Hello,

I run the machine works of a mountain farmers' cooperative. Our members still mow their steepest hay meadows with heavy petrol machines, and too many people get hurt doing it. Please design a battery-electric, single-axle slope mower with a cutter bar, steered by radio or from a handlebar. We would build 40 a year.

It must work on wet grass up to 30 degrees, reach 5 km/h, and stand still there without current. We need a cut of at least 2.5 m. The bar must follow ground that tilts 12 degrees against the carrier, with stubble settings at or below 60 mm and at or above 70 mm. We want 13 kW at 48 V, 5 hours on a charge, and a full battery after 12 hours on a 230 V socket.

The driver walks behind or on either side. The grips must adjust at least from 1.1 to 1.25 m. People lean on them, so allow 800 N down and 300 N sideways. Loss of radio must stop the machine, and no single fault may disable the stop. EN 12733 applies. Expect rain, hay dust and hidden posts.

Our trailers take 2.1 m of width; the mower may come off for the road. Everything together may weigh 600 kg. Members also want to fit their own wheels (five M12 bolts on a 140 mm circle, 94 mm pilot) and front implements. These slide on a 90 mm round neck, and some take 29 N m at 2,000 rpm from a 25 mm keyed shaft.

Parts and labour should stay near 35,000 euros, with any special tooling paid off by the first 40 machines. We are an ordinary farm machinery works with machining, presswork and fabrication, and have regular suppliers for castings, forgings, plastics, rubber, gears, coatings and electronics.

Regards,
Head of workshop

The designer's answer:

**What thirty degrees asks of the axle**

I estimate 480 kg with mower and battery. The slope then pulls with 480 x 9.81 x 0.5 = 2.35 kN. At a rolling radius of 355 mm that is 2.35 x 0.355 / 2 = 418 N m a side.

One motor with a differential would lose its pull when a side lifts, and could not steer. Each side therefore gets its own 3.5 kW motor. Its 11 N m through a 50:1 planetary gearbox give 550 N m, or 520 after losses; the gearbox bears 550, and 1,100 at peak. That leaves 0.57 kN for rolling resistance. A spring-applied 20 N m brake on each motor holds 1,000 N m at the axle, so one brake alone has the torque for the machine's 836 N m, though the machine would then slew round the held drum. Each motor therefore needs two separately released 10 N m brakes instead: either holds 500 N m against 418, but whether the 82 left over also stop a descent without slewing must be tested. Room for them must be made between the motors.

**Gripping wet turf**

A tyre would need a friction coefficient of tan 30 = 0.58, which wet grass does not give. I choose 600 mm drums with 54 spikes each, 55 mm high. The spikes in a row are turned 7.5 degrees from one to the next, so they enter the turf one after another.

The shells are 6 mm aluminium 5052. In steel the pair would weigh about 62 kg more, half of our reserve to 600 kg. A spun 5 mm dish joins the middle of each shell to the five-bolt hub.

As the worst case, one drum carries all 4.7 kN on its outermost spike. The outer hub bearing, a taper roller 30210, then sees about 30 kN against a static rating near 90 kN. The hub shaft, 50 mm with a 25 mm bore, bends to 4.7 kN x 418 mm / 11,500 mm3 = 171 MPa, about a quarter of the yield point of quenched and tempered 42CrMo4. Fatigue at the bearing's shoulder must still be worked out.

**Keeping the bar on the ground**

With one axle, the load on the mower changes with every slope. Fixed ballast suits one slope only and eats into the mass limit. So the axle moves under the chassis by 360 mm, and the battery stands at the rear against the mower.

Both drives hang in a welded steel carriage on two profile rails. Traction acting 0.54 m below the rails, plus all the weight on one drum, loads a rail block with about 12 kN. If that drum also pulls alone, some 9 kN come in sideways; the block is rated at 26.5 kN. A braked gearmotor of 100 N m on a 25 mm pinion radius gives 4 kN, of which I count 3.5. Even the whole machine on the slope needs only 2.35 kN.

The rail seats are milled in a flat 10 mm deck, which is screwed into the welded tub so that no weld draws them.

**Two knives, carried by their ends**

A single knife in fingers would need a stroke of about 70 mm. At 20 cycles a second, 6.4 kg of knife would shake the bar with 6.4 x 0.035 x 126² = 3.6 kN. Two opposed knives need 35 mm each, and their forces nearly cancel.

Eccentrics of 10 mm throw swing two rockers. The rods act 136 mm below the pivot and the links 239 mm below it, so each stroke is 20 x 239 / 136 = 35 mm. A 3 kW motor turns the crank directly at 1,200 rpm.

Holding the bar in its middle would put a post in the crop. Instead a portal beam passes overhead and a leg holds each end. The bar is a 70 x 50 x 2 box in S355, built in at its left end; the thin right shoe only props the other. With 1.9 kN on the middle sole it sees 966 N m, or 966,000 / 7,750 = 125 MPa. At its bolt holes, sleeves not counted, it is 966,000 / 4,030 = 240 MPa; S355 bears 355.

Nine pairs of swinging arms guide the knives. The upper ones are spring steel and press the knives together with 140 N each.

**Rolling on the neck, and hitting a post**

The portal rolls 15 degrees each way on the 90 mm neck that the implements need anyway, in bronze bushes. Two pins meet rubber stops.

A portal that is free to roll would swing when the bar is raised, so a 16 mm detent pin locks it first. It goes from the left through a plate on the front wall into the left one of the two pins. With 300 N on the right end it bears 300 x 2.1 / 0.165 = 3.8 kN, or 19 MPa in shear. Over the 15.2 mm from the plate to the middle of the hollow pin's wall it also bends, to 3,800 x 15.2 / 402 = 144 MPa, so it must be tested. For mowing it must be moved to the parking hole below: left in, it would take 22 kN from a post's 3.7 kN m, and could bend.

I allow 3.7 kN on the left end when it catches a post, 1 m off centre: 3.7 kN m. The right end, 2.1 m out, may take only 1.8 kN. The beam, a 110 x 100 x 3 box in 6061-T6 tipped by 30 degrees, then bends to about 130 MPa at its bolt holes, roughly half its yield point. It is bolted through sleeves, since welding would soften it. Steel ribs behind the front wall lead the moment into the deck and side walls.

**A handlebar to lean on**

A turret on the roof swivels 90 degrees each way and locks every 30 degrees. A second index bolt sets the height in 5 degree steps; a gas spring carries the weight. With 800 N at the grip ends, 1.42 m from the pivot, the bolt at 180 mm sees 6.3 kN, or 80 MPa in shear. It also bends between its barrel and the middle of the turret's cheek. A 10 mm barrel would leave 5.2 mm, and 6,300 x 5.2 / 98 = 334 MPa. I therefore order a barrel of 11.5 mm, which ends 0.7 mm before the cheek: 6,300 x 3.7 / 98 = 238 MPa. The bolt must still be tested. A sideways 300 N puts 300 x 1.58 / 0.085 = 5.6 kN on the swivel pin.

**Energy, leads and the stop**

The two wheel motors and the 6 kW implement motor make up the 13 kW. Three bought modules hold 18 kWh, enough for a mean 3.6 kW over 5 hours. The charger gives 40 A, so filling takes 18,000 / 1,920 = 9.4 hours plus tapering.

Leads to the axle run in an energy chain of 75 mm radius. The hose to the mower is 590 mm long and needs 540 at full roll.

A two-channel safety relay watches the stop button and either the hold-to-run levers or the radio's stop relays. It drops the contactor and every brake, and cuts the torque of every inverter.

**Making forty a year**

The cost aim rules out costly dies and moulds: a 15,000 euro mould for the handlebar's head would add 375 euros to each of the first forty machines. So the shell is printed in PA12, and so are the hatch and chain cover. The frame is laser-cut, folded and welded sheet, which asks for straight bends and open corners. Shafts and hubs are turned. The dish and drum cone are spun over simple mandrels. Seats that must be true, such as the roll hub and guide holders, are bored or reamed after welding.

**Building and servicing it**

The tub comes first, then deck, rails, carriage and wheel drives. The front wall with neck and implement motor goes in from below. Battery, electrics shelf, roof, handlebar, covers and drums follow. The portal is built apart and slides on the neck, whose tapered nose finds the hub from 8 mm aside; a cap with four screws keeps it there.

To change a knife, the upper arms are levered off their studs and swung aside. Rockers and guides have grease nipples, and the main fuse lies under the hatch.

**Check against the brief**

- Volume: no piece needs a press die or mould. The beam's 110 x 100 x 3 section is not a common stock size, so it may need an extrusion die; a stock size must be sought, or the die's price spread over the first 40.
- Slope: the torque is met, 418 of 520 N m; the spikes' grip is to be tested. The brakes' torque without current is met, 1,000 against 418 N m a side; standing still on wet grass is to be tested.
- Speed: met, 5.7 km/h on the shells at 50 rpm, against 5.
- Cut: met, 2.8 m for 2.5. Roll: met, 15 degrees for 12. Stubble: met, 50, 65 and 80 mm for 60 or less and 70 or more.
- Power and voltage: met, 13 kW at 48 V. Five hours: to be tested; the mean draw may be 3.6 kW at most. Charging: met by calculation, about 10 hours of 12.
- Grips: met, 0.97 to 1.43 m for 1.1 to 1.25, at five heights about 0.12 m apart, from behind and both sides. Leaning: missed without the skid, since some 220 N at the grips already tip the carrier and the brief asks for 800. The index bolts and the head are to be tested with the leaning loads.
- Width: met, 1.87 m over the drums, which leaves 0.23 m of the 2.1 for setting the motors apart. Mass: 480 kg estimated, to be weighed.
- Wheel and implement interfaces: met in size. Implement drive: met, by a motor rated 29 N m at 2,000 rpm. The implement shaft's bearing seat, at 25.01 mm, is too thick to slide into a 25 mm hub, so the shaft is ground to 25 h6 from there to its end; its fit in the members' hubs is to be tested.
- Single faults: missed in the wheel brakes. Other faults, radio loss, EN 12733, rain, dust and hidden posts: to be tested. For posts, the 480 x 1.57² / 2 = 590 J of a blow at full speed, and whether the legs need a breakaway, must be worked out first.
- Cost: not costed; parts and labour must be added up against 35,000 euros before release. Folded sheet, printed covers and spun dishes serve it.

Some weak spots stay open. The travel balances only about 7 to 33 degrees uphill. On the level and downhill the machine is nose-heavy: on the level an estimated 360 N m puts about 0.46 kN on the soles, and lifting the mower takes some 220 N at the grips. At 30 degrees downhill it is 360 x (cos 30 + sin 30 / tan 7) = 1.8 kN m, or 2.3 kN on the soles, for which the bar must be recalculated. The axle cannot go further forward, because its spikes would meet the rolled beam. There is no lift and no transport lock, and the carrier alone has no prop. I must ask the cooperative whether its members can do without the first two. A skid under the tail must prop the carrier and catch it when someone leans on the grips; its height and reach have to be worked out. The knives have no brake, so their run-down must be timed. The left drum also runs about 0.1 m outside the cut, so the bar must reach that much further left, plus half of what the motors are set apart.

The model below does not yet have the two brakes on each motor, the skid or the bar's longer reach. Next:

1. Draw and test the brakes, the skid and the longer bar; release waits for them.
2. Test the index bolts and the roll lock, and time the knives' run-down; release waits for this too.

design.py (build123d, millimetres) builds the pieces and their assembly, and ends with product, the parts list, where each made piece names the folder of its shop programs. Its other words: bodies: what moves as one, the first standing still; joins: how the copies of a body hold; joints: a tree, each at 0 in the pose drawn; stops: copies that meet at the end of a range; loops: pins that close a linkage; couples: gears, screws, belts and cables; rolls: how it runs on the floor; cables: drawn only; order: each copy with the way it comes from, and how far; show: about six seconds of the product at work; along: threaded on before the wire is fixed; bends: pressed aside as the other moves; yearly: how many are made in a year; spec: the ratings, loads, sizes and flows of such a product; drives: what moves each axis; tools: tool points with their payload. Part 1 of 7:

FILE: design.py
"""Battery-electric single-axle slope carrier on spiked drums, with a portal double-knife mower.

z is up, +x is the rear and -y the left side; the origin lies on the floor under the axle.
"""
import math
from functools import cache

from build123d import *


# ---- Hood
HOOD_T, HOOD_HALF, HOOD_HEM, HOOD_EAVE, ROOF_Z, EAVE_HALF = 2, 330, 695, 922, 978, 250
NOSE_X, NOSE_HALF, NOSE_TOP, CORNER_X, CORNER_TOP, BROW_RISE = -450, 230, 858, -390, 821, 1.04
HOOD_JOINT, HOOD_GAP, TAIL_X, TAIL_EAVE_X = -25, 1, 380, 305
RECESS_HALF, RECESS_FLOOR, RECESS_BACK = 110, 868, -360
COVER_SCREW_Z, COVER_SCREW_X, POST_D = 721, (-338, 216), 14
ROOF_T, ROOF_SKIRT, ROOF_KNEE, ROOF_FLANGE, BOSS_T = 4, 850, 908, (-290, 270), 10
ROOF_GAP, ROOF_SEAL = 3, 2.6
HATCH_X, HATCH_SIZE, HATCH_H, HATCH_T, SEAL_T = 165, (260, 300), 26, 3, 2
EYE_X, EYE_Y, EYE_ROD = -150, 215, 12
LAMP_X, LAMP_Z, LAMP_SIZE = -278, 1022, (50, 270, 46)

# ---- Chassis
TUB_FRONT, TUB_REAR, TUB_HALF, TUB_FOOT, TUB_CORNER = -425, 285, 285, 245, -362
WALL_T, FRONT_T, BELLY_T, BELLY_Z, BELLY_RIM = 5, 6, 3, 238, 268
WALL_TOP, WALL_SHOULDER, NOTCH, NOTCH_R = 900, 770, (-337, 217, 463), 90  # the notch clears the moving axle
BRUSH_RIM, BRUSH_FRAME_T, BRUSH_T = 18, 4, 1.5
DECK_Z, DECK_T = 535, 10
RIB_DEPTH, WALL_RIB_T, WEB_Y = 52, 6, 100  # a frame of ribs round the implement motor takes the coupling's moments to the deck and the side walls
TONGUE_HALF, TONGUE_L = 55, 40  # the front wall's top flange carries the socket recess, and passes a notch in the deck on its way in
DECK_TOP, REAR_IN, FRONT_IN, SIDE_IN = DECK_Z + DECK_T, TUB_REAR - WALL_T, TUB_FRONT + FRONT_T, TUB_HALF - WALL_T

# ---- Axle shift
SHIFT = (-250, 110)  # at the front stop the spikes just clear the rolled portal beam; the soles then carry 0.5 kN on the level, and the travel balances slopes of 7 to 33 degrees uphill
RAIL_Y, RAIL_L, RAIL_PITCH, RAIL_H, RAIL_W, RAIL_STACK = 200, 580, 60, 22, 23, 40
SEAT = 1  # depth of the milled seats for rails, blocks and rack
BLOCK_X, BLOCK_L, BLOCK_W, BLOCK_HOLES = 55, 84, 48, 35
CHEEK_Y, CHEEK_T, CHEEK_HALF, CHEEK_FOOT = 244, 12, 108, 248
CROSS_X, CROSS_T, CROSS_TOP, CROSS_WAY, PAD_T, PAD_IN = 102, 5, 505, (260, 198), 12, 174
PAD_Z = DECK_Z + 2 * SEAT - RAIL_STACK - PAD_T
RACK_MODULE, RACK_TEETH, RACK_Y, RACK_W, RACK_BACK, PINION_TEETH = 2.5, 56, 58, 25, 19.5, 20
PINION_Z = DECK_Z - RACK_BACK - RACK_MODULE * PINION_TEETH / 2
SHIFT_FACE, SHIFT_PLATE_T, BUFFER_H, STOP_Y, STOP_Z, STOP_SIZE = 40, 8, 18, -142, 484, (30, 60)
CHAIN_Y, CHAIN_R, CHAIN_SIZE, CHAIN_END, CHAIN_BEND = 129, 75, (66, 26), 150, 235  # energy chain: its lane, radius, section, moving end, and the centre of its bend
CLAMP_SIZE, CLAMP_X, CHAIN_ARM_T = (30, 82, 29), (-240, 90), 5
AXLE_BOX_X, AXLE_BOX_SIZE, AXLE_BOX_NECK = -312, (76, 110, 80), (50, 72, 38)

# ---- Wheel drives; stations are distances from the middle of the machine
GEAR_RATIO, GEAR_D, GEAR_FLANGE = 50, 160, 205
BRAKE_S, MOTOR_S, GEAR_S, HOUSING_S, HOUSING_END, HUB_FACE = 22, 70, 190, 310, 420, 440
CUP_S, TAPER = (350, 385), (50, 90, 21.75)  # bearings 30210
SPLINE_MODULE, SPLINE_TEETH, SPLINE_S = 2, 20, (266, 298)
PRESS, CUP_PRESS, ROD_PRESS = 0.005, 0.02, 0.035  # interference on the radius: ball bearings in steel; taper cups in aluminium; big ends in aluminium, S7, tight up to 90 degrees C
SEAT_25, SEAT_52 = 12.5 + PRESS, 26 - PRESS
HUB_BORE = (25, 110)  # lightens the hub's shaft from its outer end
WHEEL_PCD, WHEEL_PILOT, HUB_FLANGE, HUB_FLANGE_T = 140, 94, 170, 15  # five-bolt wheel hub, 140 x 94

# ---- Drums
DRUM_R, DRUM_T, DRUM_S, RIM_S, RIM_R, CONE_T, DISC_T = 300, 6, (322, 860), 935, 289, 4, 5
DISH_FLAT, DISH_BEND, DISH_SLOPE, WHEEL_RING_T = 88, 20, 36, 10  # the dish meets the shell in its middle
DRUM_INSIDE = DRUM_R - DRUM_T - 0.2  # the shell is strapped tight round disc, ribs and ring before its seam is welded
SPIKE_H, SPIKE_D, SPIKE_PEG, SPIKE_ROWS, ROW_SPIKES = 55, 40, 12, 9, 6
SPIKE_S, SPIKE_STEP, SPIKE_ANGLE, SPIKE_TWIST = 355, 94, -30, -7.5
RIB_COUNT, RIB_H, RIB_TIP, RIB_T, RIB_ANGLE, RING_R = 6, 50, 25, 4, 25, 264
RING_S = (340, DRUM_S[1] - 8 - RIB_T)
AXLE_Z = DRUM_R + SPIKE_H

# ---- Coupling and implement drive
COUPLING_Z, NECK_D, NECK_FLANGE, NECK_SHOULDER, NECK_L = 370, 90, 200, 100, 238
NECK_NOSE, NECK_BORE, CAP_T = (8, 25), 46, 8  # the tapered nose finds the portal from 8 mm aside
NECK_BEARING, IMPLEMENT_MOTOR = 200, (190, 102)
ROLL, ROLL_PIN_Y, ROLL_PIN_D, ROLL_PIN_WALL, ROLL_BUFFER = 15, 140, 60, 10, (75, 40)  # the stops bear 3 kN m
BUFFER_X, BUFFER_LUG = 42, (84, 90, 10)
ROLL_LOCK_X, ROLL_LOCK_Z, ROLL_LOCK_D, ROLL_LOCK_T = 30, (COUPLING_Z, 286), 16, 8  # the lock pin's place ahead of the front wall, and its heights when it locks and when it is parked

# ---- Battery and electrics
MODULE_X, MODULE_PITCH, MODULE_SIZE, POLE_Y = -8, 175, (170, 500, 250), (60, 150)  # the pack stands at the rear, against the mower's weight
SHELF_Z, SHELF_T, SHELF_X = 845, 5, (-335, 254)
INVERTER_X, INVERTER_Y, INVERTER_SIZE, INVERTER_POLES = -75, -140, (150, 180, 45), (60, 20)
COOLER_X, COOLER_H, COOLER_FANS = (-330, 190), 40, 28
CHARGER_SIZE, CHARGER_Z = (200, 320, 76), 690
BAR_W, BAR_T, POLE_H, LUG_T, LUG_L = 20, 6, 8, 4, 32  # tinned copper bars
SWITCH_X, SWITCH_H, ISOLATOR_Y, SWITCH_POLES, LINK_PITCH = 215, 50, 200, 60, 60
UNIT_X, UNIT_YS = 85, (-20, 35, 105, 200)
BOARD_AT, BOARD_SIZE, BOARD_HOLES, BOARD_LIFT = (-235, 150), (120, 90, 1.6), (110, 80), 8

# ---- Handlebar; u runs along it from the swivel axis
SWIVEL_X, SWIVEL_POSE, SWIVEL = -120, -30, 90
INDEX_D, INDEX_T, INDEX_R, INDEX_STEP, SWIVEL_STOP_R = 220, 10, 85, 30, 62
SPINDLE_D, SPINDLE_BORE, SLEEVE_D, SLEEVE_FOOT = 50, 34, 76, 905
FOOT_Z, FOOT_T = ROOF_Z + INDEX_T + 2, 10
PLUNGER_BARREL = 11.5  # guides both index pins to less than 1 from the plates that they lock
TURRET_HALF, TURRET_T, TURRET_U, TURRET_TOP = 36, 4, -42, 1132
BEAM_T, PIN_L, BEAM_TOP, EXTENSION_TOP, BEAM_FOOT = 3, 74.4, 1172, 1152, 1064
SHIM_T = 0.5  # between the cheeks of two nested channels
LIFT_PIVOT, LIFT, STRUT_FOOT, STRUT_HEAD, FORK_T = (168, 1134), (-5, 15), (25, 1052), (411, 1095), 20
LOCK_R, LOCK_ANGLE, LOCK_STEP, LOCK_CHEEK_T, LOCK_ARM_T = 180, 197, 5, 6, 8
LIFT_STOP_R, LIFT_STOP_ANGLE = 140, 192
EXTENSION_PINS = ((622, 1152), (712, 1091), (742, 1137))
TILT_PIVOT, TILT_CLAMP, TILT = (995, 1097), (1085, 1120), 6
HEAD_FLOOR, HEAD_FLOOR_T, HEAD_T = 1070, 5, 3
HEAD_DECK = HEAD_FLOOR + HEAD_FLOOR_T
HEAD_ROWS = ((1130, 46, 1160), (1212, 130, 1173), (1360, 188, 1104))  # u, half width, top
CONSOLE = ((1218, 1170), (1296, 1092), 98)  # top and foot of the sloping panel, half width
TUBE_D, TUBE_ROOT, TUBE_ANGLE, TUBE_L, GRIP_AT = 22, (1174, 53), 33, 490, 295

# ---- Portal
PORTAL_CORNER, PORTAL_TILT, PORTAL_W, PORTAL_H, PORTAL_T, PORTAL_Y = (-756, 652), 30, 110, 100, 3, (-1100, 2130)
BOLT_U, SADDLE_T, CRUSH_D, STRAP = 58, 8, 25, (20, 110, 4)
BRACKET_HALF, BRACKET_T, BRACKET_X, BRACKET_BACK, SIDE_T = 180, 6, -655, -540, 8
STAND_X, STAND_W, STAND_Z, STAND_SLEEVE = -560, 25, (400, 990), (32, 430, 550)
LEFT_Y, LEFT_TUBE, LEFT_SLOPE, LEFT_TOP, BRACE_L, BRACE_T = -983, (50, 80, 3), 40, (-947, 402), 160, 5
LEG_HEAD_FOOT, GUSSET_T, GUSSET_KNEE, GUSSET_TAIL = 165, 12, 64, 24  # the gusset carries the left leg's moment past the saddle's bolts to the beam's rear edge
RIGHT_Y, RIGHT_W, RIGHT_T = 2092, 94, 4
LEG_PLAY = 2  # the right leg slides on with this much room, which a shim then fills
SHOE_T, SHOE_BOLTS = 4, ((-1048, 445), (-1021, 392), (-1043, 331))
SHIELD_T, SHIELD_SLOPE, CASE_SIZE, CASE_E, CASE_Y, CASE_T = 4, 43, (170, 150, 116), 32, -1168, 2

# ---- Knife drive
BASE_Z, BASE_T = 36, 6
BASE_TOP = BASE_Z + BASE_T
COLUMN_X, COLUMN_Y, COLUMN_TOP, COLUMN_T, COLUMN_SLEEVE_D = (-1000, -940), (-1020, -940), 416, 5, 20
ROCKER_Y, ROCKER_Z, CRANK_Z, THROW, ROD_L, LINK_L = -1000, 304, 168, 10, 110, 95
CRANK_Y = ROCKER_Y - math.sqrt(ROD_L**2 - THROW**2)
ROD_X, ROD_GAP, ROD_W, ROD_WINDOW, STUD_L = -1133, 2, 26, (70, 30), 7
BIG_END_W, ROD_SHOULDER, ROD_GROOVE = 16, 2.5, (83.5, 2.65)  # bearing 6010 behind a circlip DIN 472 80 x 2.5
ROCKER_T, ROCKER_SET, PIN_EYES, EYE_T, ROCKER_SHIM = (10, 15), 38, (-1148, -1042), 12, 1  # of each pair the first is the front one
ROCKER_HUB_D, ROCKER_HUB_L, ROCKER_EYE = 44, (40, 57.6), (36, 50)  # the rear eye's bore and outside
GUARD_D, GUARD_Y, GUARD_Z, GUARD_RUN, GUARD_BEND, GUARD_NOSE = 42.4, -965, 338, 215, (130, 30), 215
HOOP_ROD = 12
BOX_X, BOX_PLATE_T, BOX_T, BOX_COVER_T = (-928, -540), 12, 2, 2
BOX_Y, BOX_Z, BOX_TOP_Y, BOX_SHOULDER = (-1220, -1020), (80, 313), (-1180, -1075), (263, 258)
VENT_ROWS, VENT_PITCH, VENT_SLOPE, BOX_POST_X = 4, 32, 7, -765
LEFT_DISC, RIGHT_DISC, DISC_HUB_L, SWATH_T = (-1351, -1005, 190, 143), (-1500, 2049, 200, 178), 88, 4  # x, foot of the axle, z, radius

# ---- Cutter bar
CUTTER_X, CUTTER_W, CUTTER_H, CUTTER_WALL, CUTTER_Y = -1044, 70, 50, 2, (-960, 2040)
BAR_PAD_T, BAR_PAD_Y, BAR_SLEEVE_D = 12, (-853, 1970), 20  # where the pads end toward the middle
BAR_BOLT_X, BAR_BOLT_Y = 18, ((-942, -871), (1988, 2022))
CUTTER_Z = BASE_TOP + BAR_PAD_T
KNIFE_Z, KNIFE_BACK_X, KNIFE_TIP, KNIFE_T, SECTION_PITCH, SECTIONS, KNIFE_Y = 65, -1161, -1240, 2.5, 70, 40, -820
GUIDE_Y, GUIDE_PITCH, GUIDES, GUIDE_SPREAD, GUIDE_L = -815, 335, 9, 22, 192  # the first pair stands at the knife heads
HOLDER_D, HOLDER_BORE, HOLDER_Z, HOLDER_L, UPPER_ARM_T, LOWER_ARM_T, UPPER_TIP, LOWER_TIP = 34, 23, (65, 53), 40, 3, 5, -27, 4
SOLE_X, SOLE_Y, SOLE_W, SOLE_T, SOLE_WEB_T, SOLE_LUG_T = (-1100, -950), (-905, 690, 1995), 80, 5, 6, 8
SOLE_BOLT_X, SOLE_BOLT_Z, SOLE_STEP = (-985, -950), 69, 15  # three rows of holes set the cut to 50, 65 or 80

# ---- Standard parts
PITCH = {3: 0.5, 4: 0.7, 5: 0.8, 6: 1, 8: 1.25, 10: 1.5, 12: 1.75, 16: 2}
CLEAR = {3: 3.4, 4: 4.5, 5: 5.5, 6: 6.6, 8: 9, 10: 11, 12: 13.5}
CAP_HEAD = {3: 5.5, 4: 7, 5: 8.5, 6: 10, 8: 13, 10: 16, 12: 18}
BUTTON_HEAD = {4: 7.6, 5: 9.5, 6: 10.5, 8: 14, 10: 17.5}
HEX_HEAD = {6: (10, 4), 8: (13, 5.3), 10: (16, 6.4), 12: (18, 7.5), 16: (24, 10)}
NUT_H = {8: 6.8, 10: 8.4, 12: 10.8}

X, Y, Z = Vector(1, 0, 0), Vector(0, 1, 0), Vector(0, 0, 1)
HERE, SIDES, CUT = Location(), (-1, 1), Mode.SUBTRACT
LOW = (Align.CENTER, Align.CENTER, Align.MIN)


# ======== Places and features


def sin(degrees):
    return math.sin(math.radians(degrees))


def cos(degrees):
    return math.cos(math.radians(degrees))


def at(x, y, z, way=Z, across=None):
    """A place whose own z points along way; a screw's head lies on that side."""
    way = Vector(way).normalized()
    if across is None:
        across = Y if abs(way.X) > 0.99 else X - way * way.X
    return Plane((x, y, z), x_dir=across, z_dir=way).location


def ring(count, r, z, start=0, way=Z):
    return [at(r * cos(start + 360 * k / count), r * sin(start + 360 * k / count), z, way) for k in range(count)]


def grid(dx, dy, z, way=Z):
    return [at(i * dx / 2, j * dy / 2, z, way) for i in SIDES for j in SIDES]


def within(frames, places):
    return [frame * place for frame in frames for place in places]


def moved(places, dz):
    return [place * Pos(0, 0, dz) for place in places]


def way_of(place):
    return Plane(place).z_dir


def mirrored(point, side):
    x, y, z = point
    return Vector(x, side * y, z)


def both(face):
    return [[mirrored(p, s) for p in face] for s in SIDES]


def whole(half):
    return [mirrored(p, 1) for p in half] + [mirrored(p, -1) for p in reversed(half)]


def level(z):
    return Plane.XY.offset(z)


def across_x(x):
    """Sketches in (y, z) that grow toward +x."""
    return Plane.YZ.offset(x)


def across_y(y):
    """Sketches in (x, z) that grow toward -y."""
    return Plane.XZ.offset(-y)


def rectangle(x0, x1, y0, y1):
    return [(x0, y0), (x1, y0), (x1, y1), (x0, y1)]


def slab(plane, outline, t, r=0, mode=Mode.ADD):
    with BuildSketch(plane) as sketch:
        Polygon(*outline, align=None)
        if r:
            fillet(sketch.vertices(), r)
    extrude(sketch.sketch, t, dir=plane.z_dir, mode=mode)


def lobes(plane, circles, t, mode=Mode.ADD):
    """A plate bounded by two circles (x, y, r) and their common tangents."""
    (x0, y0, r0), (x1, y1, r1) = circles
    span, heading = math.hypot(x1 - x0, y1 - y0), math.degrees(math.atan2(y1 - y0, x1 - x0))
    flare = math.degrees(math.acos((r0 - r1) / span))
    first = [(x0 + r0 * cos(heading + a), y0 + r0 * sin(heading + a)) for a in (flare, 180, -flare)]
    second = [(x1 + r1 * cos(heading + a), y1 + r1 * sin(heading + a)) for a in (-flare, 0, flare)]
    with BuildSketch(plane) as sketch:
        with BuildLine():
            ThreePointArc(*first)
            Line(first[2], second[0])
            ThreePointArc(*second)
            Line(second[2], first[0])
        make_face()
    extrude(sketch.sketch, t, dir=plane.z_dir, mode=mode)


def arc_slot(plane, centre, r, middle, sweep, width, t):
    ends = [(centre[0] + r * cos(middle + a), centre[1] + r * sin(middle + a)) for a in (-sweep, 0, sweep)]
    with BuildSketch(plane) as sketch:
        SlotArc(Edge.make_three_point_arc(*ends), width)
    extrude(sketch.sketch, t, dir=plane.z_dir, mode=CUT)


def block(x0, x1, y0, y1, z0, z1, mode=Mode.ADD):
    with Locations(((x0 + x1) / 2, (y0 + y1) / 2, (z0 + z1) / 2)):
        Box(abs(x1 - x0), abs(y1 - y0), abs(z1 - z0), mode=mode)


def rounds(places, d, z0, z1, mode=Mode.ADD):
    with Locations(*moved(places, min(z0, z1))):
        Cylinder(d / 2, abs(z1 - z0), align=LOW, mode=mode)


def holes(places, d, depth, start=-1):
    """Holes under places, down to depth."""
    rounds(places, d, -start, -depth, CUT)


def blind_threads(places, d, depth):
    """Tapped holes with the tap drill's run-out and point."""
    core, floor = d - PITCH[d], depth + 2.5 * PITCH[d]
    holes(places, d, depth)
    holes(places, core, floor)
    with Locations(*[place * Rot(180, 0, 0) for place in moved(places, -floor)]):
        Cone(core / 2, 0, 0.3 * core, align=LOW, mode=CUT)


def lathe(profile, mode=Mode.ADD):
    """Revolves (r, z) points about z; a third number is the radius of the arc that leads to its point."""
    with BuildSketch(Plane.XZ) as sketch:
        with BuildLine():
            for a, b in zip(profile, [*profile[1:], profile[0]]):
                if len(b) > 2:
                    RadiusArc(a[:2], b[:2], b[2])
                else:
                    Line(a[:2], b)
        make_face()
    revolve(sketch.sketch, Axis.Z, mode=mode)


def sleeve_profile(bore, d, z0, z1, c=0.5):
    outside = [(d / 2 - c, z0), (d / 2, z0 + c), (d / 2, z1 - c), (d / 2 - c, z1)]
    return outside + ([(bore / 2 + c, z1), (bore / 2, z1 - c), (bore / 2, z0 + c), (bore / 2 + c, z0)] if bore else [(0, z1), (0, z0)])


def box_tube(plane, w, h, wall, length, r):
    slab(plane, rectangle(-w / 2, w / 2, -h / 2, h / 2), length, r)
    slab(plane, rectangle(wall - w / 2, w / 2 - wall, wall - h / 2, h / 2 - wall), length, max(r - wall, 0), CUT)


def bent_rod(plane, start, heading, moves, d, wall=0):
    """Rod or tube bent in a plane: a move is a length, or (radius, degrees to the left)."""
    point, edges = Vector(*start), []
    for move in moves:
        ahead = Vector(cos(heading), sin(heading))
        if isinstance(move, tuple):
            centre = point + ahead.rotate(Axis.Z, 90) * math.copysign(move[0], move[1])
            way = [centre + (point - centre).rotate(Axis.Z, move[1] * f) for f in (0, 0.5, 1)]
            edges.append(Edge.make_three_point_arc(*way))
            point, heading = way[2], heading + move[1]
        else:
            edges.append(Edge.make_line(point, point + ahead * move))
            point += ahead * move
    path = plane * Wire(edges)
    with BuildSketch(Plane(path @ 0, z_dir=path % 0)) as sketch:
        Circle(d / 2)
        if wall:
            Circle(d / 2 - wall, mode=CUT)
    sweep(sketch.sketch, path)


def teeth(plane, module, count, width, grow, mode=Mode.ADD):
    """Involute teeth of 20 degrees, the first along x; grow thickens each flank."""
    pitch = module * count / 2
    base, root, tip = pitch * cos(20), pitch - 1.25 * module + max(grow, 0), pitch + module + max(grow, 0)

    def flank(r, side, turn):
        roll = math.acos(min(base / r, 1))
        half = math.degrees((math.pi * module / 4 + grow) / pitch + math.tan(math.radians(20)) - math.radians(20) - math.tan(roll) + roll)
        return r * cos(turn + side * half), r * sin(turn + side * half)

    with BuildSketch(plane) as sketch:
        with BuildLine():
            for a in (360 * k / count for k in range(count)):
                Line(flank(root, -1, a), flank(base, -1, a))
                ThreePointArc(*[flank(r, -1, a) for r in (base, pitch, tip)])
                Line(flank(tip, -1, a), flank(tip, 1, a))
                ThreePointArc(*[flank(r, 1, a) for r in (tip, pitch, base)])
                Polyline(flank(base, 1, a), flank(root, 1, a), flank(root, -1, a + 360 / count))
        make_face()
    extrude(sketch.sketch, width, dir=plane.z_dir, mode=mode)


def key_seat(d, z, length, width, depth, angle=0):
    """A DIN 6885 seat in a shaft along z."""
    with BuildSketch(Plane(Rot(0, 0, angle) * at(d / 2 - depth, 0, z, X, Z))) as sketch:
        SlotOverall(length, width)
    extrude(sketch.sketch, depth + 1, mode=CUT)


def keyed_bore(d, z0, z1, width=6, depth=2.8):
    rounds([HERE], d + 0.04, z0, z1, CUT)
    block(0, d / 2 + depth, -width / 2 - 0.01, width / 2 + 0.01, z0, z1, CUT)


def band(plane, path, spans):
    """The faces of a strip that follows path in plane, between (from, to) along its normal at each point."""
    spans = spans if isinstance(spans, list) else [spans] * len(path)
    edges = [[plane.from_local_coords((*point, s)) for s in span] for point, span in zip(path, spans)]
    return [[a[0], a[1], b[1], b[0]] for a, b in zip(edges, edges[1:])]


def normal(face):
    return sum((a.cross(b) for a, b in zip(face, face[1:] + face[:1])), Vector()).normalized()


def shared_edge(first, second):
    """Ends of the edge that two faces share, and whether both run along it the same way."""
    for a, b in zip(first, first[1:] + first[:1]):
        way = (b - a).normalized()
        for c, d in zip(second, second[1:] + second[:1]):
            low, high = sorted([(c - a).dot(way), (d - a).dot(way)])
            if max((p - a).cross(way).length for p in (c, d)) < 1e-3 and min(high, (b - a).length) - max(low, 0) > 1:
                return a + way * max(low, 0), a + way * min(high, (b - a).length), (d - c).dot(way) > 0


def folded(faces, t, r, inside):
    """Sheet of thickness t behind the given faces, on the side of the point inside.

    Each face is bent, with radius r, from the first one before it that shares an edge; other shared edges are weld seams."""
    faces = [[Vector(p) for p in face] for face in faces]
    if normal(faces[0]).dot(Vector(inside) - faces[0][0]) > 0:
        faces[0].reverse()
    edges = []
    for k in range(1, len(faces)):
        for n, i in enumerate([i for i in range(k) if shared_edge(faces[i], faces[k])]):
            a, b, same_way = shared_edge(faces[i], faces[k])
            if same_way and n == 0:
                faces[k].reverse()
            turn = normal(faces[i]).get_angle(normal(faces[k]))
            convex = normal(faces[i]).cross(normal(faces[k])).dot(b - a) > 0
            reach = t * convex + (r if n == 0 else 0)
            edges.append((i, k, a, b, turn, convex, reach * math.tan(math.radians(turn / 2)) + 0.3 * bool(n), n == 0))
    flats = [Face(Wire.make_polygon(face)) for face in faces]
    for i, k, a, b, turn, convex, setback, bent in edges:
        for j, p, q in ((i, a, b), (k, b, a)):
            way = (q - p).normalized()
            inward = normal(faces[j]).cross(way)
            past = [2 * setback + t if any((v - end).length < 1e-3 for v in faces[j]) else t for end in (p, q)]
            p, q = p - way * past[0], q + way * past[1]
            strip = Face(Wire.make_polygon([p - inward * 1e-3, q - inward * 1e-3, q + inward * setback, p + inward * setback]))
            flats[j] = flats[j].cut(strip).faces().sort_by(SortBy.AREA)[-1]
    solids = [Solid.extrude(flat, normal(face) * -t) for flat, face in zip(flats, faces)]
    corners = [p for edge in edges for p in edge[2:4]]
    for i, k, a, b, turn, convex, setback, bent in edges:
        if bent:
            way, out, spans = (b - a).normalized(), normal(faces[i]), []
            for j, inward in ((i, out.cross(way)), (k, way.cross(normal(faces[k])))):
                along = [(v.center() - a).dot(way) for v in flats[j].vertices() if abs((v.center() - a).dot(inward) - setback) < 1e-3]
                spans.append((min(along), max(along)))
            relief = [t / 2 * (sum((p - end).length < t for p in corners) > 1) for end in (a, b)]
            p, q = (a + out.cross(way) * setback + way * s for s in (max(s[0] for s in spans) + relief[0], min(s[1] for s in spans) - relief[1]))
            hinge = Axis(p - out * (r + t), way) if convex else Axis(p + out * r, -way)
            solids.append(Solid.revolve(Face(Wire.make_polygon([p, q, q - out * t, p - out * t])), turn, hinge))
    add(solids)


# ======== Standard parts


def hexagon(across_flats, z0, z1, mode=Mode.ADD):
    r = across_flats / 2 / cos(30)
    slab(level(z0), [(r * cos(60 * k), r * sin(60 * k)) for k in range(6)], z1 - z0, mode=mode)


def shank(d, length):
    return [(0, -length), (0.4 * d, -length), (d / 2, 0.1 * d - length), (d / 2, 0)]


@cache
def make_cap_screw(d, length):
    with BuildPart() as screw:
        lathe([*shank(d, length), (CAP_HEAD[d] / 2, 0), (CAP_HEAD[d] / 2, 0.9 * d), (CAP_HEAD[d] / 2 - 0.1 * d, d), (0, d)])
        hexagon(0.8 * d, 0.45 * d, d, CUT)
    return screw.part


@cache
def make_button_screw(d, length):
    r = BUTTON_HEAD[d] / 2
    with BuildPart() as screw:
        lathe([*shank(d, length), (r, 0), (r, 0.1 * d), (0.4 * d, 0.55 * d, -1.2 * r), (0, 0.55 * d)])
        hexagon(0.6 * d, 0.2 * d, d, CUT)
    return screw.part


@cache
def make_tapping_screw(d, length):
    with BuildPart() as screw:
        lathe([(0, -length), (0.1 * d, -length), (d / 2, 0.8 * d - length), (d / 2, 0), (0.95 * d, 0), (0.95 * d, 0.48 * d), (0.62 * d, 0.83 * d), (0, 0.83 * d)])
        block(-0.4 * d, 0.4 * d, -0.5, 0.5, 0.4 * d, d, CUT)
        block(-0.5, 0.5, -0.4 * d, 0.4 * d, 0.4 * d, d, CUT)
    return screw.part


@cache
def make_hex_bolt(d, length):
    with BuildPart() as bolt:
        lathe([*shank(d, length), (0, 0)])
        hexagon(HEX_HEAD[d][0], 0, HEX_HEAD[d][1])
    return bolt.part


@cache
def make_nut(d):
    """A nylon-insert nut."""
    with BuildPart() as nut:
        hexagon(HEX_HEAD[d][0], 0, NUT_H[d])
        rounds([HERE], HEX_HEAD[d][0] - 1, NUT_H[d], NUT_H[d] + 0.3 * d)
        rounds([HERE], d, 0, 2 * d, CUT)
    return nut.part


@cache
def make_grommet(hole, bore, t, rim=2):
    """In a wall that lies under z = 0."""
    r, lip = hole / 2, hole / 2 + rim
    with BuildPart() as grommet:
        lathe([(bore / 2, -t - 2), (lip, -t - 2), (lip, -t), (r, -t), (r, 0), (lip, 0), (lip, 2), (bore / 2, 2)])
    return grommet.part


@cache
def make_ring(bore, d, height):
    """A washer, wrapped bush or spacer."""
    with BuildPart() as part:
        lathe(rectangle(bore / 2, d / 2, 0, height))
    return part.part


@cache
def make_flanged_bush(bore, d, length, flange, lip):
    """The flange stands on z = 0 and the barrel hangs below it; bushes are sold oversize for an H7 bore and drawn as they sit"""
    with BuildPart() as bush:
        lathe([(bore / 2, lip - length), (d / 2 - 0.3, lip - length), (d / 2, lip - length + 0.6), (d / 2, 0), (flange / 2, 0), (flange / 2, lip), (bore / 2, lip)])
    return bush.part


@cache
def make_bearing_ring(bore, d, width, inner, track=0):
    """One ring of a sealed ball bearing; the outer one holds the seals and the balls, which run track deep in the inner one."""
    split, land = bore / 2 + 0.16 * (d - bore), d / 2 - 0.15 * (d - bore)
    with BuildPart() as part:
        if inner:
            lathe(rectangle(bore / 2, split, 0, width))
        else:
            lathe([(split + 0.04, 0.3), (land, 0.3), (land, 0), (d / 2, 0), (d / 2, width), (land, width), (land, width - 0.3), (split + 0.04, width - 0.3)])
        if track:
            play = 0 if inner else 0.04
            lathe(rectangle(split - track + play, split + 1, 0.3 * width + play, 0.7 * width - play), CUT if inner else Mode.ADD)
    return part.part


@cache
def make_key(width, height, length):
    with BuildPart() as key:
        with BuildSketch():
            SlotOverall(length, width)
        extrude(amount=height)
    return key.part


@cache
def make_pin(d, length):
    with BuildPart() as pin:
        lathe(sleeve_profile(0, d, 0, length))
    return pin.part


@cache
def make_lock_nut(d=50, width=11):
    r = d / 2
    with BuildPart() as nut:
        lathe([(r, 0), (r + 5.5, 0), (r + 10, 2.5), (r + 10, width), (r, width)])
        with PolarLocations(r + 10, 4):
            Box(5, 6, 30, mode=CUT)
    return nut.part


@cache
def make_buffer(d, height, stud, length):
    with BuildPart() as buffer:
        lathe([*shank(stud, length), (d / 2, 0), (d / 2, height - 2), (d / 2 - 2, height), (0, height)])
    return buffer.part


@cache
def make_post(length):
    """A spacer that is welded on at z = 0 and tapped M6 at its free end."""
    with BuildPart() as post:
        lathe(sleeve_profile(0, POST_D, 0, length))
        blind_threads([at(0, 0, length)], 6, 12)
    return post.part


def fins(d, core, z0, z1, count, skip=()):
    with Locations(*[Rot(0, 0, 360 * k / count) * Pos((d + core) / 4 - 1, 0, z0) for k in range(count) if k not in skip]):
        Box((d - core) / 2 + 2, 3, z1 - z0, align=LOW)


def footed_case(size, feet, d, foot_t=4, r=6):
    """The case of a unit on z = 0, with a foot for each screw."""
    slab(level(0), rectangle(-size[0] / 2, size[0] / 2, -size[1] / 2, size[1] / 2), size[2], r)
    for foot in feet:
        x, y = foot.position.X, foot.position.Y
        root = (math.copysign(size[0] / 2 - 8, x), y) if abs(x) > size[0] / 2 else (x, math.copysign(size[1] / 2 - 8, y))
        lobes(level(0), [(x, y, 1.3 * d), (*root, 1.3 * d)], foot_t)
    holes(feet, CLEAR[d], foot_t)


# ======== Chassis: three welded walls, with the deck and a ribbed front wall bolted in

FACET, FACET_OUT = Vector(-1, -1, 0).normalized(), Vector(-1, 1, 0).normalized()  # along and across the right wall's corner facet
CORNER = Vector(TUB_CORNER, TUB_HALF, 0)
FRONT_BOLTS = [at(*mirrored(CORNER + FACET * 40 + Z * z, s), mirrored(FACET_OUT, s), Z) for s in SIDES for z in (290, 380, 660)]
ROOF_BOSSES = [at(x, s * TUB_HALF, ROOF_SKIRT + 18, Y * s) for s in SIDES for x in (-250, -10, 230)]
ROOF_SCREWS = moved(ROOF_BOSSES, BOSS_T + ROOF_T)
SHELF_SCREWS = [at(x, s * TUB_HALF, SHELF_Z - 36, Y * s) for s in SIDES for x in (-260, 200)]
BELLY_SCREWS = [at(x, s * 165, BELLY_RIM - 10, way) for x, way in ((TUB_FRONT - BELLY_T, -X), (TUB_REAR + BELLY_T, X)) for s in SIDES]
SIDE_POSTS = [at(x, s * TUB_HALF, COVER_SCREW_Z, Y * s) for x in COVER_SCREW_X for s in SIDES]
NOSE_POSTS = [at(TUB_FRONT, s * 170, COVER_SCREW_Z, -X) for s in SIDES]
TAIL_POSTS = [at(TUB_REAR, s * 220, 800, X) for s in SIDES]
SIDE_POST_L, NOSE_POST_L, TAIL_POST_L = HOOD_HALF - HOOD_T - TUB_HALF, TUB_FRONT - NOSE_X - HOOD_T, TAIL_X - HOOD_T - TUB_REAR
RAILS = [at(sum(SHIFT) / 2, s * RAIL_Y, DECK_Z + SEAT, -Z) for s in SIDES]
RAIL_HOLES = [at((k - 4.5) * RAIL_PITCH, 0, RAIL_H - 9) for k in range(10)]
RACK = at(sum(SHIFT) / 2, RACK_Y + RACK_W / 2, DECK_Z)
RACK_HOLES, RACK_DOWELS = [at(x, 0, 0) for x in (-195, -65, 65, 195)], [at(0, 0, 0)]
MODULES = [at(MODULE_X + k * MODULE_PITCH, 0, DECK_TOP) for k in (-1, 0, 1)]
MODULE_FEET = grid(90, MODULE_SIZE[1] + 26, 6)
CHARGER = at(TUB_REAR, 0, CHARGER_Z, X, Z)
CHARGER_FEET = grid(CHARGER_SIZE[0] - 60, CHARGER_SIZE[1] + 24, 4)
KEY_SWITCH = at(TUB_REAR, 263, 630, X)
WALL_WAYS = [at(TUB_REAR, y, 816, X) for y in (POLE_Y[0], 0)]  # the charger's minus and CAN leads
EARTH = at(TUB_REAR, -215, 690, X, Z)
LUG_X = -CROSS_X - BUFFER_H
END_STOPS = [Pos(SHIFT[0], STOP_Y, -WALL_RIB_T), Pos(SHIFT[1], STOP_Y, 0) * Rot(0, 0, 180)]
STOP_BUFFER, STOP_SWITCH = (at(LUG_X, s * STOP_SIZE[1] / 4, STOP_Z, X) for s in (1, -1))
STOP_THREADS = [at(LUG_X - 12, s * 17, DECK_Z) for s in SIDES]
STOP_SCREWS = [at(place.position.X, place.position.Y, DECK_TOP) for place in within(END_STOPS, STOP_THREADS)]
CABLE_BLOCKS = [at(place.position.X, place.position.Y, DECK_TOP) for place in within(END_STOPS, [STOP_SWITCH * Pos(0, 0, -38)])]
TIE_BOLTS = [at(-392, s * y, DECK_TOP) for y in (76, 198) for s in SIDES]
DECK_SCREWS = [at(MODULE_X + k * MODULE_PITCH / 2, s * TUB_HALF, DECK_Z + DECK_T / 2, Y * s) for s in SIDES for k in range(-3, 4)] + [
    at(TUB_REAR, y, DECK_Z + DECK_T / 2, X) for y in (-220, -50, 50, 220)]
AXLE_BOX, AXLE_BOX_FEET = at(AXLE_BOX_X, CHAIN_Y, DECK_TOP), [at(0, s * (AXLE_BOX_SIZE[1] / 2 + 12), 4) for s in SIDES]
CHAIN_START, CHAIN_Z = AXLE_BOX_X + AXLE_BOX_NECK[0] / 2, DECK_Z - CHAIN_SIZE[1] / 2 - CHAIN_R
CHAIN_FOOT = CHAIN_Z - CHAIN_R - CHAIN_SIZE[1] / 2
CLAMPS = [at(x, CHAIN_Y, DECK_Z, -Z) for x in CLAMP_X] + [at(CHAIN_END + CLAMP_SIZE[0] / 2, CHAIN_Y, CHAIN_FOOT)]
CLAMP_THREADS = [at(0, s * (CLAMP_SIZE[1] + CHAIN_SIZE[0]) / 4, 0, -Z) for s in SIDES]
CLAMP_SCREWS = moved(within(CLAMPS[:2], CLAMP_THREADS), DECK_T) + moved(within(CLAMPS[2:], CLAMP_THREADS), CHAIN_ARM_T)
CHAIN_WAY = (CHAIN_Y - 45, CHAIN_Y + 45, CHAIN_FOOT - 14, DECK_Z)
CHAIN_COVER_SCREWS = [at(TUB_REAR + 4, CHAIN_Y + s * 55, CHAIN_Z + dz, X) for s in SIDES for dz in (-70, 60)]
DECK_WAY = (-378, 0)
BRUSHES = [at(sum(NOTCH[:2]) / 2, s * TUB_HALF, AXLE_Z, Y * s, Z) for s in SIDES]
BRUSH_SCREWS = [at(NOTCH[2] - AXLE_Z + BRUSH_RIM / 2, y, BRUSH_FRAME_T) for y in (-210, -70, 70, 210)] + [
    at(-70, s * (NOTCH[1] - NOTCH[0] + BRUSH_RIM) / 2, BRUSH_FRAME_T) for s in SIDES]
COUPLING = at(TUB_FRONT, 0, COUPLING_Z, -X, Z)
NECK_BOLTS = ring(6, 82, 15, 30)
RECESS_SCREWS = [at(TUB_FRONT + 28, s * (TONGUE_HALF - 12), RECESS_FLOOR) for s in SIDES]
NOSE_WAYS = [(-100, 790), (-140, 790)]  # (y, z) of the two signal leads
SIGNAL_SOCKETS, SIGNAL_L = [at(TUB_FRONT, y, z, -X) for y, z in NOSE_WAYS], (38, 72)


def side_wall():
    end = CORNER + FACET * 76
    side = [(TUB_CORNER, TUB_FOOT), (TUB_REAR, TUB_FOOT), (TUB_REAR, WALL_TOP), (ROOF_FLANGE[0], WALL_TOP), (TUB_CORNER + 30, WALL_TOP - 50), (TUB_CORNER + 30, WALL_SHOULDER), (TUB_CORNER, WALL_SHOULDER)]
    facet = [CORNER + Z * TUB_FOOT, end + Z * TUB_FOOT, end + Z * WALL_SHOULDER, CORNER + Z * WALL_SHOULDER]
    with BuildPart() as wall:
        folded([[(x, TUB_HALF, z) for x, z in side], facet], WALL_T, WALL_T, (0, 0, 500))
        slab(across_y(TUB_HALF), rectangle(*NOTCH[:2], TUB_FOOT - NOTCH_R, NOTCH[2]), WALL_T, NOTCH_R, CUT)
        holes(FRONT_BOLTS[3:], CLEAR[10], WALL_T)
        holes(ROOF_BOSSES[3:], CLEAR[8], WALL_T)
        holes(SHELF_SCREWS[2:], CLEAR[5], WALL_T)
        holes(DECK_SCREWS[7:14], CLEAR[6], WALL_T)
        holes(within(BRUSHES[1:], BRUSH_SCREWS), 5, BRUSH_FRAME_T + WALL_T)
    return wall.part


@cache
def make_right_wall():
    return side_wall()


@cache
def make_left_wall():
    return mirror(side_wall(), Plane.XZ)


@cache
def make_rear_wall():
    with BuildPart() as wall:
        slab(across_x(REAR_IN), rectangle(-SIDE_IN, SIDE_IN, TUB_FOOT, SHELF_Z - 12), WALL_T)
        holes(BELLY_SCREWS[2:], 5, 10)
        holes([*within([CHARGER], CHARGER_FEET), EARTH], 6, 10)
        holes(WALL_WAYS, 20, WALL_T)
        holes(DECK_SCREWS[14:], CLEAR[6], WALL_T)
        slab(across_x(REAR_IN), rectangle(*CHAIN_WAY), WALL_T, 4, CUT)
        holes(CHAIN_COVER_SCREWS, 5, 10)
        holes([KEY_SWITCH], 22.3, WALL_T)  # 22 mm panel hole, IEC 60947-5-1
        for k in range(3):  # the cooler's air leaves here, and falls out under the rear cover
            slab(across_x(REAR_IN), rectangle(INVERTER_Y - 50, INVERTER_Y + 110, SHELF_Z - 30 - 18 * k, SHELF_Z - 18 - 18 * k), WALL_T, 5, CUT)
    return wall.part


@cache
def make_front_wall():
    lap = CORNER - FACET_OUT * WALL_T
    root = lap + FACET * ((TUB_FRONT - lap.X) / FACET.X)
    tip, top = lap + FACET * 14, RECESS_FLOOR - 2
    half = [(root.Y, TUB_FOOT), (root.Y, WALL_SHOULDER), (root.Y - 40, WALL_SHOULDER), (RECESS_HALF + 45, top - 55), (RECESS_HALF - 8, top - 28), (TONGUE_HALF, top - 28), (TONGUE_HALF, top)]
    wing = [p + Z * z for p, z in ((root, TUB_FOOT), (tip, TUB_FOOT), (tip, WALL_SHOULDER), (root, WALL_SHOULDER))]
    with BuildPart() as wall:
        folded([whole([(TUB_FRONT, y, z) for y, z in half]), *both(wing), whole([(x, TONGUE_HALF, top) for x in (TUB_FRONT, TUB_FRONT + TONGUE_L)])], FRONT_T, 10, (0, 0, 500))
        holes([COUPLING], 110.3, FRONT_T)
        holes(within([COUPLING], NECK_BOLTS), CLEAR[12], 30)
        holes(FRONT_BOLTS, CLEAR[10], WALL_T + FRONT_T)
        holes(BELLY_SCREWS[:2], 5, 12)
        holes(RECESS_SCREWS, 4, 2 + FRONT_T)
        holes(SIGNAL_SOCKETS, 16, FRONT_T)
        slab(across_x(TUB_FRONT), rectangle(-70, 120, 715, 820), FRONT_T, 15, CUT)  # lets the cooler draw air from under the front cover
    return wall.part


def wall_rib(z):
    """Lies against the front wall from wing to wing."""
    inner = CORNER - FACET_OUT * (WALL_T + FRONT_T)
    y = inner.Y + FRONT_IN - inner.X
    half = [(FRONT_IN, y - 5), (FRONT_IN + 4, y + 4), (FRONT_IN + RIB_DEPTH, y + RIB_DEPTH)]
    slab(level(z), half + [(u, -v) for u, v in reversed(half)], WALL_RIB_T)


def deck_way(z, t):
    x, y = DECK_WAY
    slab(level(z), rectangle(x - 20, x + 20, y - 30, y + 30), t, 15, CUT)


@cache
def make_wall_rib():
    with BuildPart() as rib:
        wall_rib(TUB_FOOT + 2)
    return rib.part


@cache
def make_deck_tie():
    with BuildPart() as tie:
        wall_rib(DECK_Z - WALL_RIB_T)
        deck_way(DECK_Z - WALL_RIB_T, WALL_RIB_T)
        holes(TIE_BOLTS + STOP_SCREWS[:2], CLEAR[10], DECK_T + WALL_RIB_T)
        holes(CABLE_BLOCKS[:1], 10, DECK_T + WALL_RIB_T)
    return tie.part


@cache
def make_wall_web():
    with BuildPart() as web:
        slab(across_y(WALL_RIB_T / 2), rectangle(FRONT_IN, FRONT_IN + RIB_DEPTH, TUB_FOOT + 2 + WALL_RIB_T, DECK_Z - WALL_RIB_T), WALL_RIB_T)
    return web.part


DECK_SEATS = [(RAIL_L + 16, s * (RAIL_Y - RAIL_W / 2 - 1), s * (RAIL_Y + RAIL_W / 2)) for s in SIDES] + [(RAIL_L - 100, RACK_Y - 1, RACK_Y + RACK_W + 1)]  # length, from y, to y


@cache
def make_deck(seats=True):
    """Screwed in and bedded in sealant, so that no weld draws its seats; each rail lies against the outer shoulder of its seat."""
    half = [(FRONT_IN + 1, 208), (TUB_CORNER + 14, SIDE_IN - 3), (TUB_CORNER + 22, SIDE_IN), (REAR_IN, SIDE_IN)]
    (w, d, _), middle = AXLE_BOX_NECK, sum(SHIFT) / 2
    with BuildPart() as deck:
        slab(level(DECK_Z), half + [(u, -v) for u, v in reversed(half)], DECK_T)
        holes(within(RAILS, RAIL_HOLES), 6, 30)
        holes(within([RACK * Pos(0, 0, DECK_T)], RACK_HOLES), CLEAR[6], DECK_T)
        holes(within([RACK * Pos(0, 0, DECK_T)], RACK_DOWELS), 6, DECK_T)
        holes(within(MODULES, MODULE_FEET), 8, 20)
        blind_threads(moved(DECK_SCREWS, -WALL_T), 6, 18)
        holes(TIE_BOLTS + STOP_SCREWS, CLEAR[10], DECK_T)
        holes(CABLE_BLOCKS, 10, DECK_T)
        holes(CLAMP_SCREWS[:4], CLEAR[5], DECK_T)
        holes(within([AXLE_BOX], AXLE_BOX_FEET), 5, 4 + DECK_T)
        deck_way(DECK_Z, DECK_T)
        slab(level(DECK_Z), rectangle(TUB_FRONT - 10, TUB_FRONT + TONGUE_L + 2, -TONGUE_HALF - 2, TONGUE_HALF + 2), DECK_T, 6, CUT)
        slab(Plane(AXLE_BOX).offset(-DECK_T), rectangle(-w / 2 - 1, w / 2 + 1, -d / 2 - 1, d / 2 + 1), DECK_T, 4, CUT)
        for length, y0, y1 in DECK_SEATS * seats:
            slab(level(DECK_Z), rectangle(middle - length / 2, middle + length / 2, *sorted((y0, y1))), SEAT, 6, CUT)
    return deck.part


@cache
def make_cable_block():
    """Seals a limit switch's lead in the deck"""
    with BuildPart() as part:
        lathe(rectangle(2, 5, -DECK_T - WALL_RIB_T, 0))
    return part.part


@cache
def make_axle_box():
    """Here the fixed cables end and the energy chain's own leads begin, so that no plug passes the deck"""
    w, d, h = AXLE_BOX_NECK
    with BuildPart() as box:
        footed_case(AXLE_BOX_SIZE, AXLE_BOX_FEET, 5)
        slab(level(-h), rectangle(-w / 2, w / 2, -d / 2, d / 2), h, 3)
    return box.part


def chain_run(plane, half, width, mode):
    """The chain's U, half to each side of its middle line."""
    inner, outer = CHAIN_R - half, CHAIN_R + half
    with BuildSketch(plane) as run:
        with BuildLine():
            Polyline((CHAIN_BEND, outer), (CHAIN_START, outer), (CHAIN_START, inner), (CHAIN_BEND, inner))
            ThreePointArc((CHAIN_BEND, inner), (CHAIN_BEND + inner, 0), (CHAIN_BEND, -inner))
            Polyline((CHAIN_BEND, -inner), (CHAIN_END, -inner), (CHAIN_END, -outer), (CHAIN_BEND, -outer))
            ThreePointArc((CHAIN_BEND, -outer), (CHAIN_BEND + outer, 0), (CHAIN_BEND, outer))
        make_face()
    extrude(run.sketch, width / 2, both=True, mode=mode)


@cache
def make_energy_chain():
    """Hangs from the deck and rolls behind the carriage; its links are drawn as one skin"""
    (w, h), plane = CHAIN_SIZE, Plane((0, CHAIN_Y, CHAIN_Z), x_dir=X, z_dir=-Y)
    with BuildPart() as chain:
        chain_run(plane, h / 2, w, Mode.ADD)
        chain_run(plane, h / 2 - 1.5, w - 3, CUT)
    return chain.part


@cache
def make_chain_clamp():
    (length, w, h), (inner, high) = CLAMP_SIZE, CHAIN_SIZE
    with BuildPart() as clamp:
        block(-length / 2, length / 2, -w / 2, w / 2, 0, h)
        block(-length / 2, length / 2, -inner / 2, inner / 2, 0, high, CUT)
        holes(CLAMP_THREADS, 5, 17)
    return clamp.part


@cache
def make_chain_arm():
    half, end = CLAMP_SIZE[1] / 2 + 2, CHAIN_END + CLAMP_SIZE[0]
    with BuildPart() as arm:
        slab(level(CHAIN_FOOT - CHAIN_ARM_T), [(CROSS_X, CHAIN_Y + 2), (CHAIN_END, CHAIN_Y - half), (end, CHAIN_Y - half), (end, CHAIN_Y + half), (CHAIN_END, CHAIN_Y + half), (CROSS_X, CHAIN_Y + 70)], CHAIN_ARM_T)
        holes(CLAMP_SCREWS[4:], CLEAR[5], CHAIN_ARM_T)
    return arm.part


@cache
def make_chain_cover():
    """Takes the chain's bend when the axle stands at the rear"""
    (y0, y1, z0, z1), end = CHAIN_WAY, CHAIN_BEND + SHIFT[1] / 2 + CHAIN_R + CHAIN_SIZE[1] / 2 + 6
    with BuildPart() as cover:
        slab(across_x(TUB_REAR), rectangle(y0 - 18, y1 + 18, z0 - 8, z1 + 10), 4, 6)
        for wall, x0, mode in ((3, TUB_REAR, Mode.ADD), (0, TUB_REAR - 1, CUT)):
            with BuildSketch(across_y(y1 + wall)) as side:
                Polygon(*rectangle(x0, end + wall, z0 - wall, z1 + 2 + wall), align=None)
                fillet(side.vertices().group_by(Axis.X)[-1], 80 + wall)
            extrude(amount=y1 - y0 + 2 * wall, mode=mode)
        holes(CHAIN_COVER_SCREWS, CLEAR[5], 4)
        holes([at(TUB_REAR + 10, CHAIN_Y, z0 - 3, -Z)], 8, 4)  # drain
    return cover.part


@cache
def make_brush_frame():
    top, half = NOTCH[2] - AXLE_Z, (NOTCH[1] - NOTCH[0]) / 2
    with BuildPart() as frame:
        block(BELLY_Z - AXLE_Z + 8, top + BRUSH_RIM, -half - BRUSH_RIM, half + BRUSH_RIM, 0, BRUSH_FRAME_T)
        block(BELLY_RIM - AXLE_Z - 4, top, -half, half, 0, BRUSH_FRAME_T, CUT)
        holes(BRUSH_SCREWS, CLEAR[5], BRUSH_FRAME_T)
    return frame.part


@cache
def make_brush():
    """Two rows of bristles that meet at the axle's height and shut the notch; drawn as they sit, parted by the gearbox"""
    with BuildPart() as brush:
        block(NOTCH[0], NOTCH[1], -BRUSH_T / 2, BRUSH_T / 2, BELLY_RIM - 4, NOTCH[2])
        rounds([at(0, 0, AXLE_Z, Y)], GEAR_D + 0.2, -BRUSH_T, BRUSH_T, CUT)
    return brush.part


@cache
def make_stop_lug():
    deep, w = STOP_SIZE
    with BuildPart() as lug:
        block(LUG_X - deep, LUG_X, -w / 2, w / 2, STOP_Z - 16, DECK_Z)
        blind_threads([STOP_BUFFER], 6, 12)
        holes([STOP_SWITCH], 12, deep)
        blind_threads(STOP_THREADS, 10, 22)
    return lug.part


@cache
def make_belly_pan():
    x0, x1 = TUB_FRONT - BELLY_T, TUB_REAR + BELLY_T
    floor = whole([(x0, 215, BELLY_Z), (TUB_CORNER, TUB_HALF, BELLY_Z), (x1, TUB_HALF, BELLY_Z)])
    ends = [[(x, y, z) for y, z in rectangle(-190, 190, BELLY_Z, BELLY_RIM)] for x in (x0, x1)]
    side = [(x, TUB_HALF, z) for x, z in rectangle(NOTCH[0] + 2, NOTCH[1] - 2, BELLY_Z, BELLY_RIM)]
    with BuildPart() as pan:
        folded([floor, *ends, *both(side)], BELLY_T, BELLY_T, (0, 0, 500))
        holes(BELLY_SCREWS, CLEAR[5], BELLY_T)
        holes([at(x, 0, BELLY_Z, -Z) for x in (-300, -50, 200)], 20, BELLY_T)  # drains
    return pan.part


@cache
def make_roof_boss():
    """Gives a roof screw 10 mm of thread"""
    with BuildPart() as boss:
        slab(level(0), rectangle(-15, 15, -15, 15), BOSS_T, 4)
        holes([at(0, 0, BOSS_T)], 8, BOSS_T)
    return boss.part


@cache
def make_limit_switch():
    with BuildPart() as switch:
        rounds([HERE], 12, -20, 14)
        hexagon(17, 0, 4)
    return switch.part

# ======== Hood: a front and a rear cover, which draw off lengthwise from the steel roof


def up_brow(point, z):
    """From point up the slope of the nose to the height z."""
    x, y, z0 = point
    return Vector(x + (z - z0) / BROW_RISE, y, z)


NOSE_EDGE, CORNER_EDGE = Vector(NOSE_X, NOSE_HALF, NOSE_TOP), Vector(CORNER_X, HOOD_HALF, CORNER_TOP)
BROW_TOP, EAVE_START = up_brow(NOSE_EDGE, ROOF_Z), up_brow(CORNER_EDGE, HOOD_EAVE)
EAVE_TOP = up_brow(CORNER_EDGE + (NOSE_EDGE - CORNER_EDGE) * ((HOOD_HALF - EAVE_HALF) / (HOOD_HALF - NOSE_HALF)), ROOF_Z)
COVER_SCREWS = moved(NOSE_POSTS, NOSE_POST_L + HOOD_T) + moved(SIDE_POSTS, SIDE_POST_L + HOOD_T) + moved(TAIL_POSTS, TAIL_POST_L + HOOD_T)
HATCH = at(HATCH_X, 0, ROOF_Z + SEAL_T)
HATCH_FEET = grid(HATCH_SIZE[0] - 22, HATCH_SIZE[1] - 22, HATCH_T)
LAMP, LAMP_WAY = at(LAMP_X, 0, ROOF_Z), at(LAMP_X, 60, ROOF_Z)
LAMP_FEET = [at(0, s * (LAMP_SIZE[1] / 2 + 16), 4) for s in SIDES]
ROOF_NUTS = [at(place.position.X, place.position.Y, ROOF_Z - ROOF_T, -Z) for place in within([HATCH], HATCH_FEET) + within([LAMP], LAMP_FEET)]
SOCKET = at(RECESS_BACK, 0, RECESS_FLOOR + 42, -X)
KEY_WAY = at(TAIL_X, ISOLATOR_Y, SHELF_Z + 24, X)  # the isolator is turned from outside
ROOF_HALF = EAVE_HALF - ROOF_GAP - 1
ROOF_EDGE = [(BROW_TOP.X + ROOF_GAP, NOSE_HALF - ROOF_GAP), (EAVE_TOP.X + ROOF_GAP, ROOF_HALF), (TAIL_EAVE_X - ROOF_GAP, ROOF_HALF)]
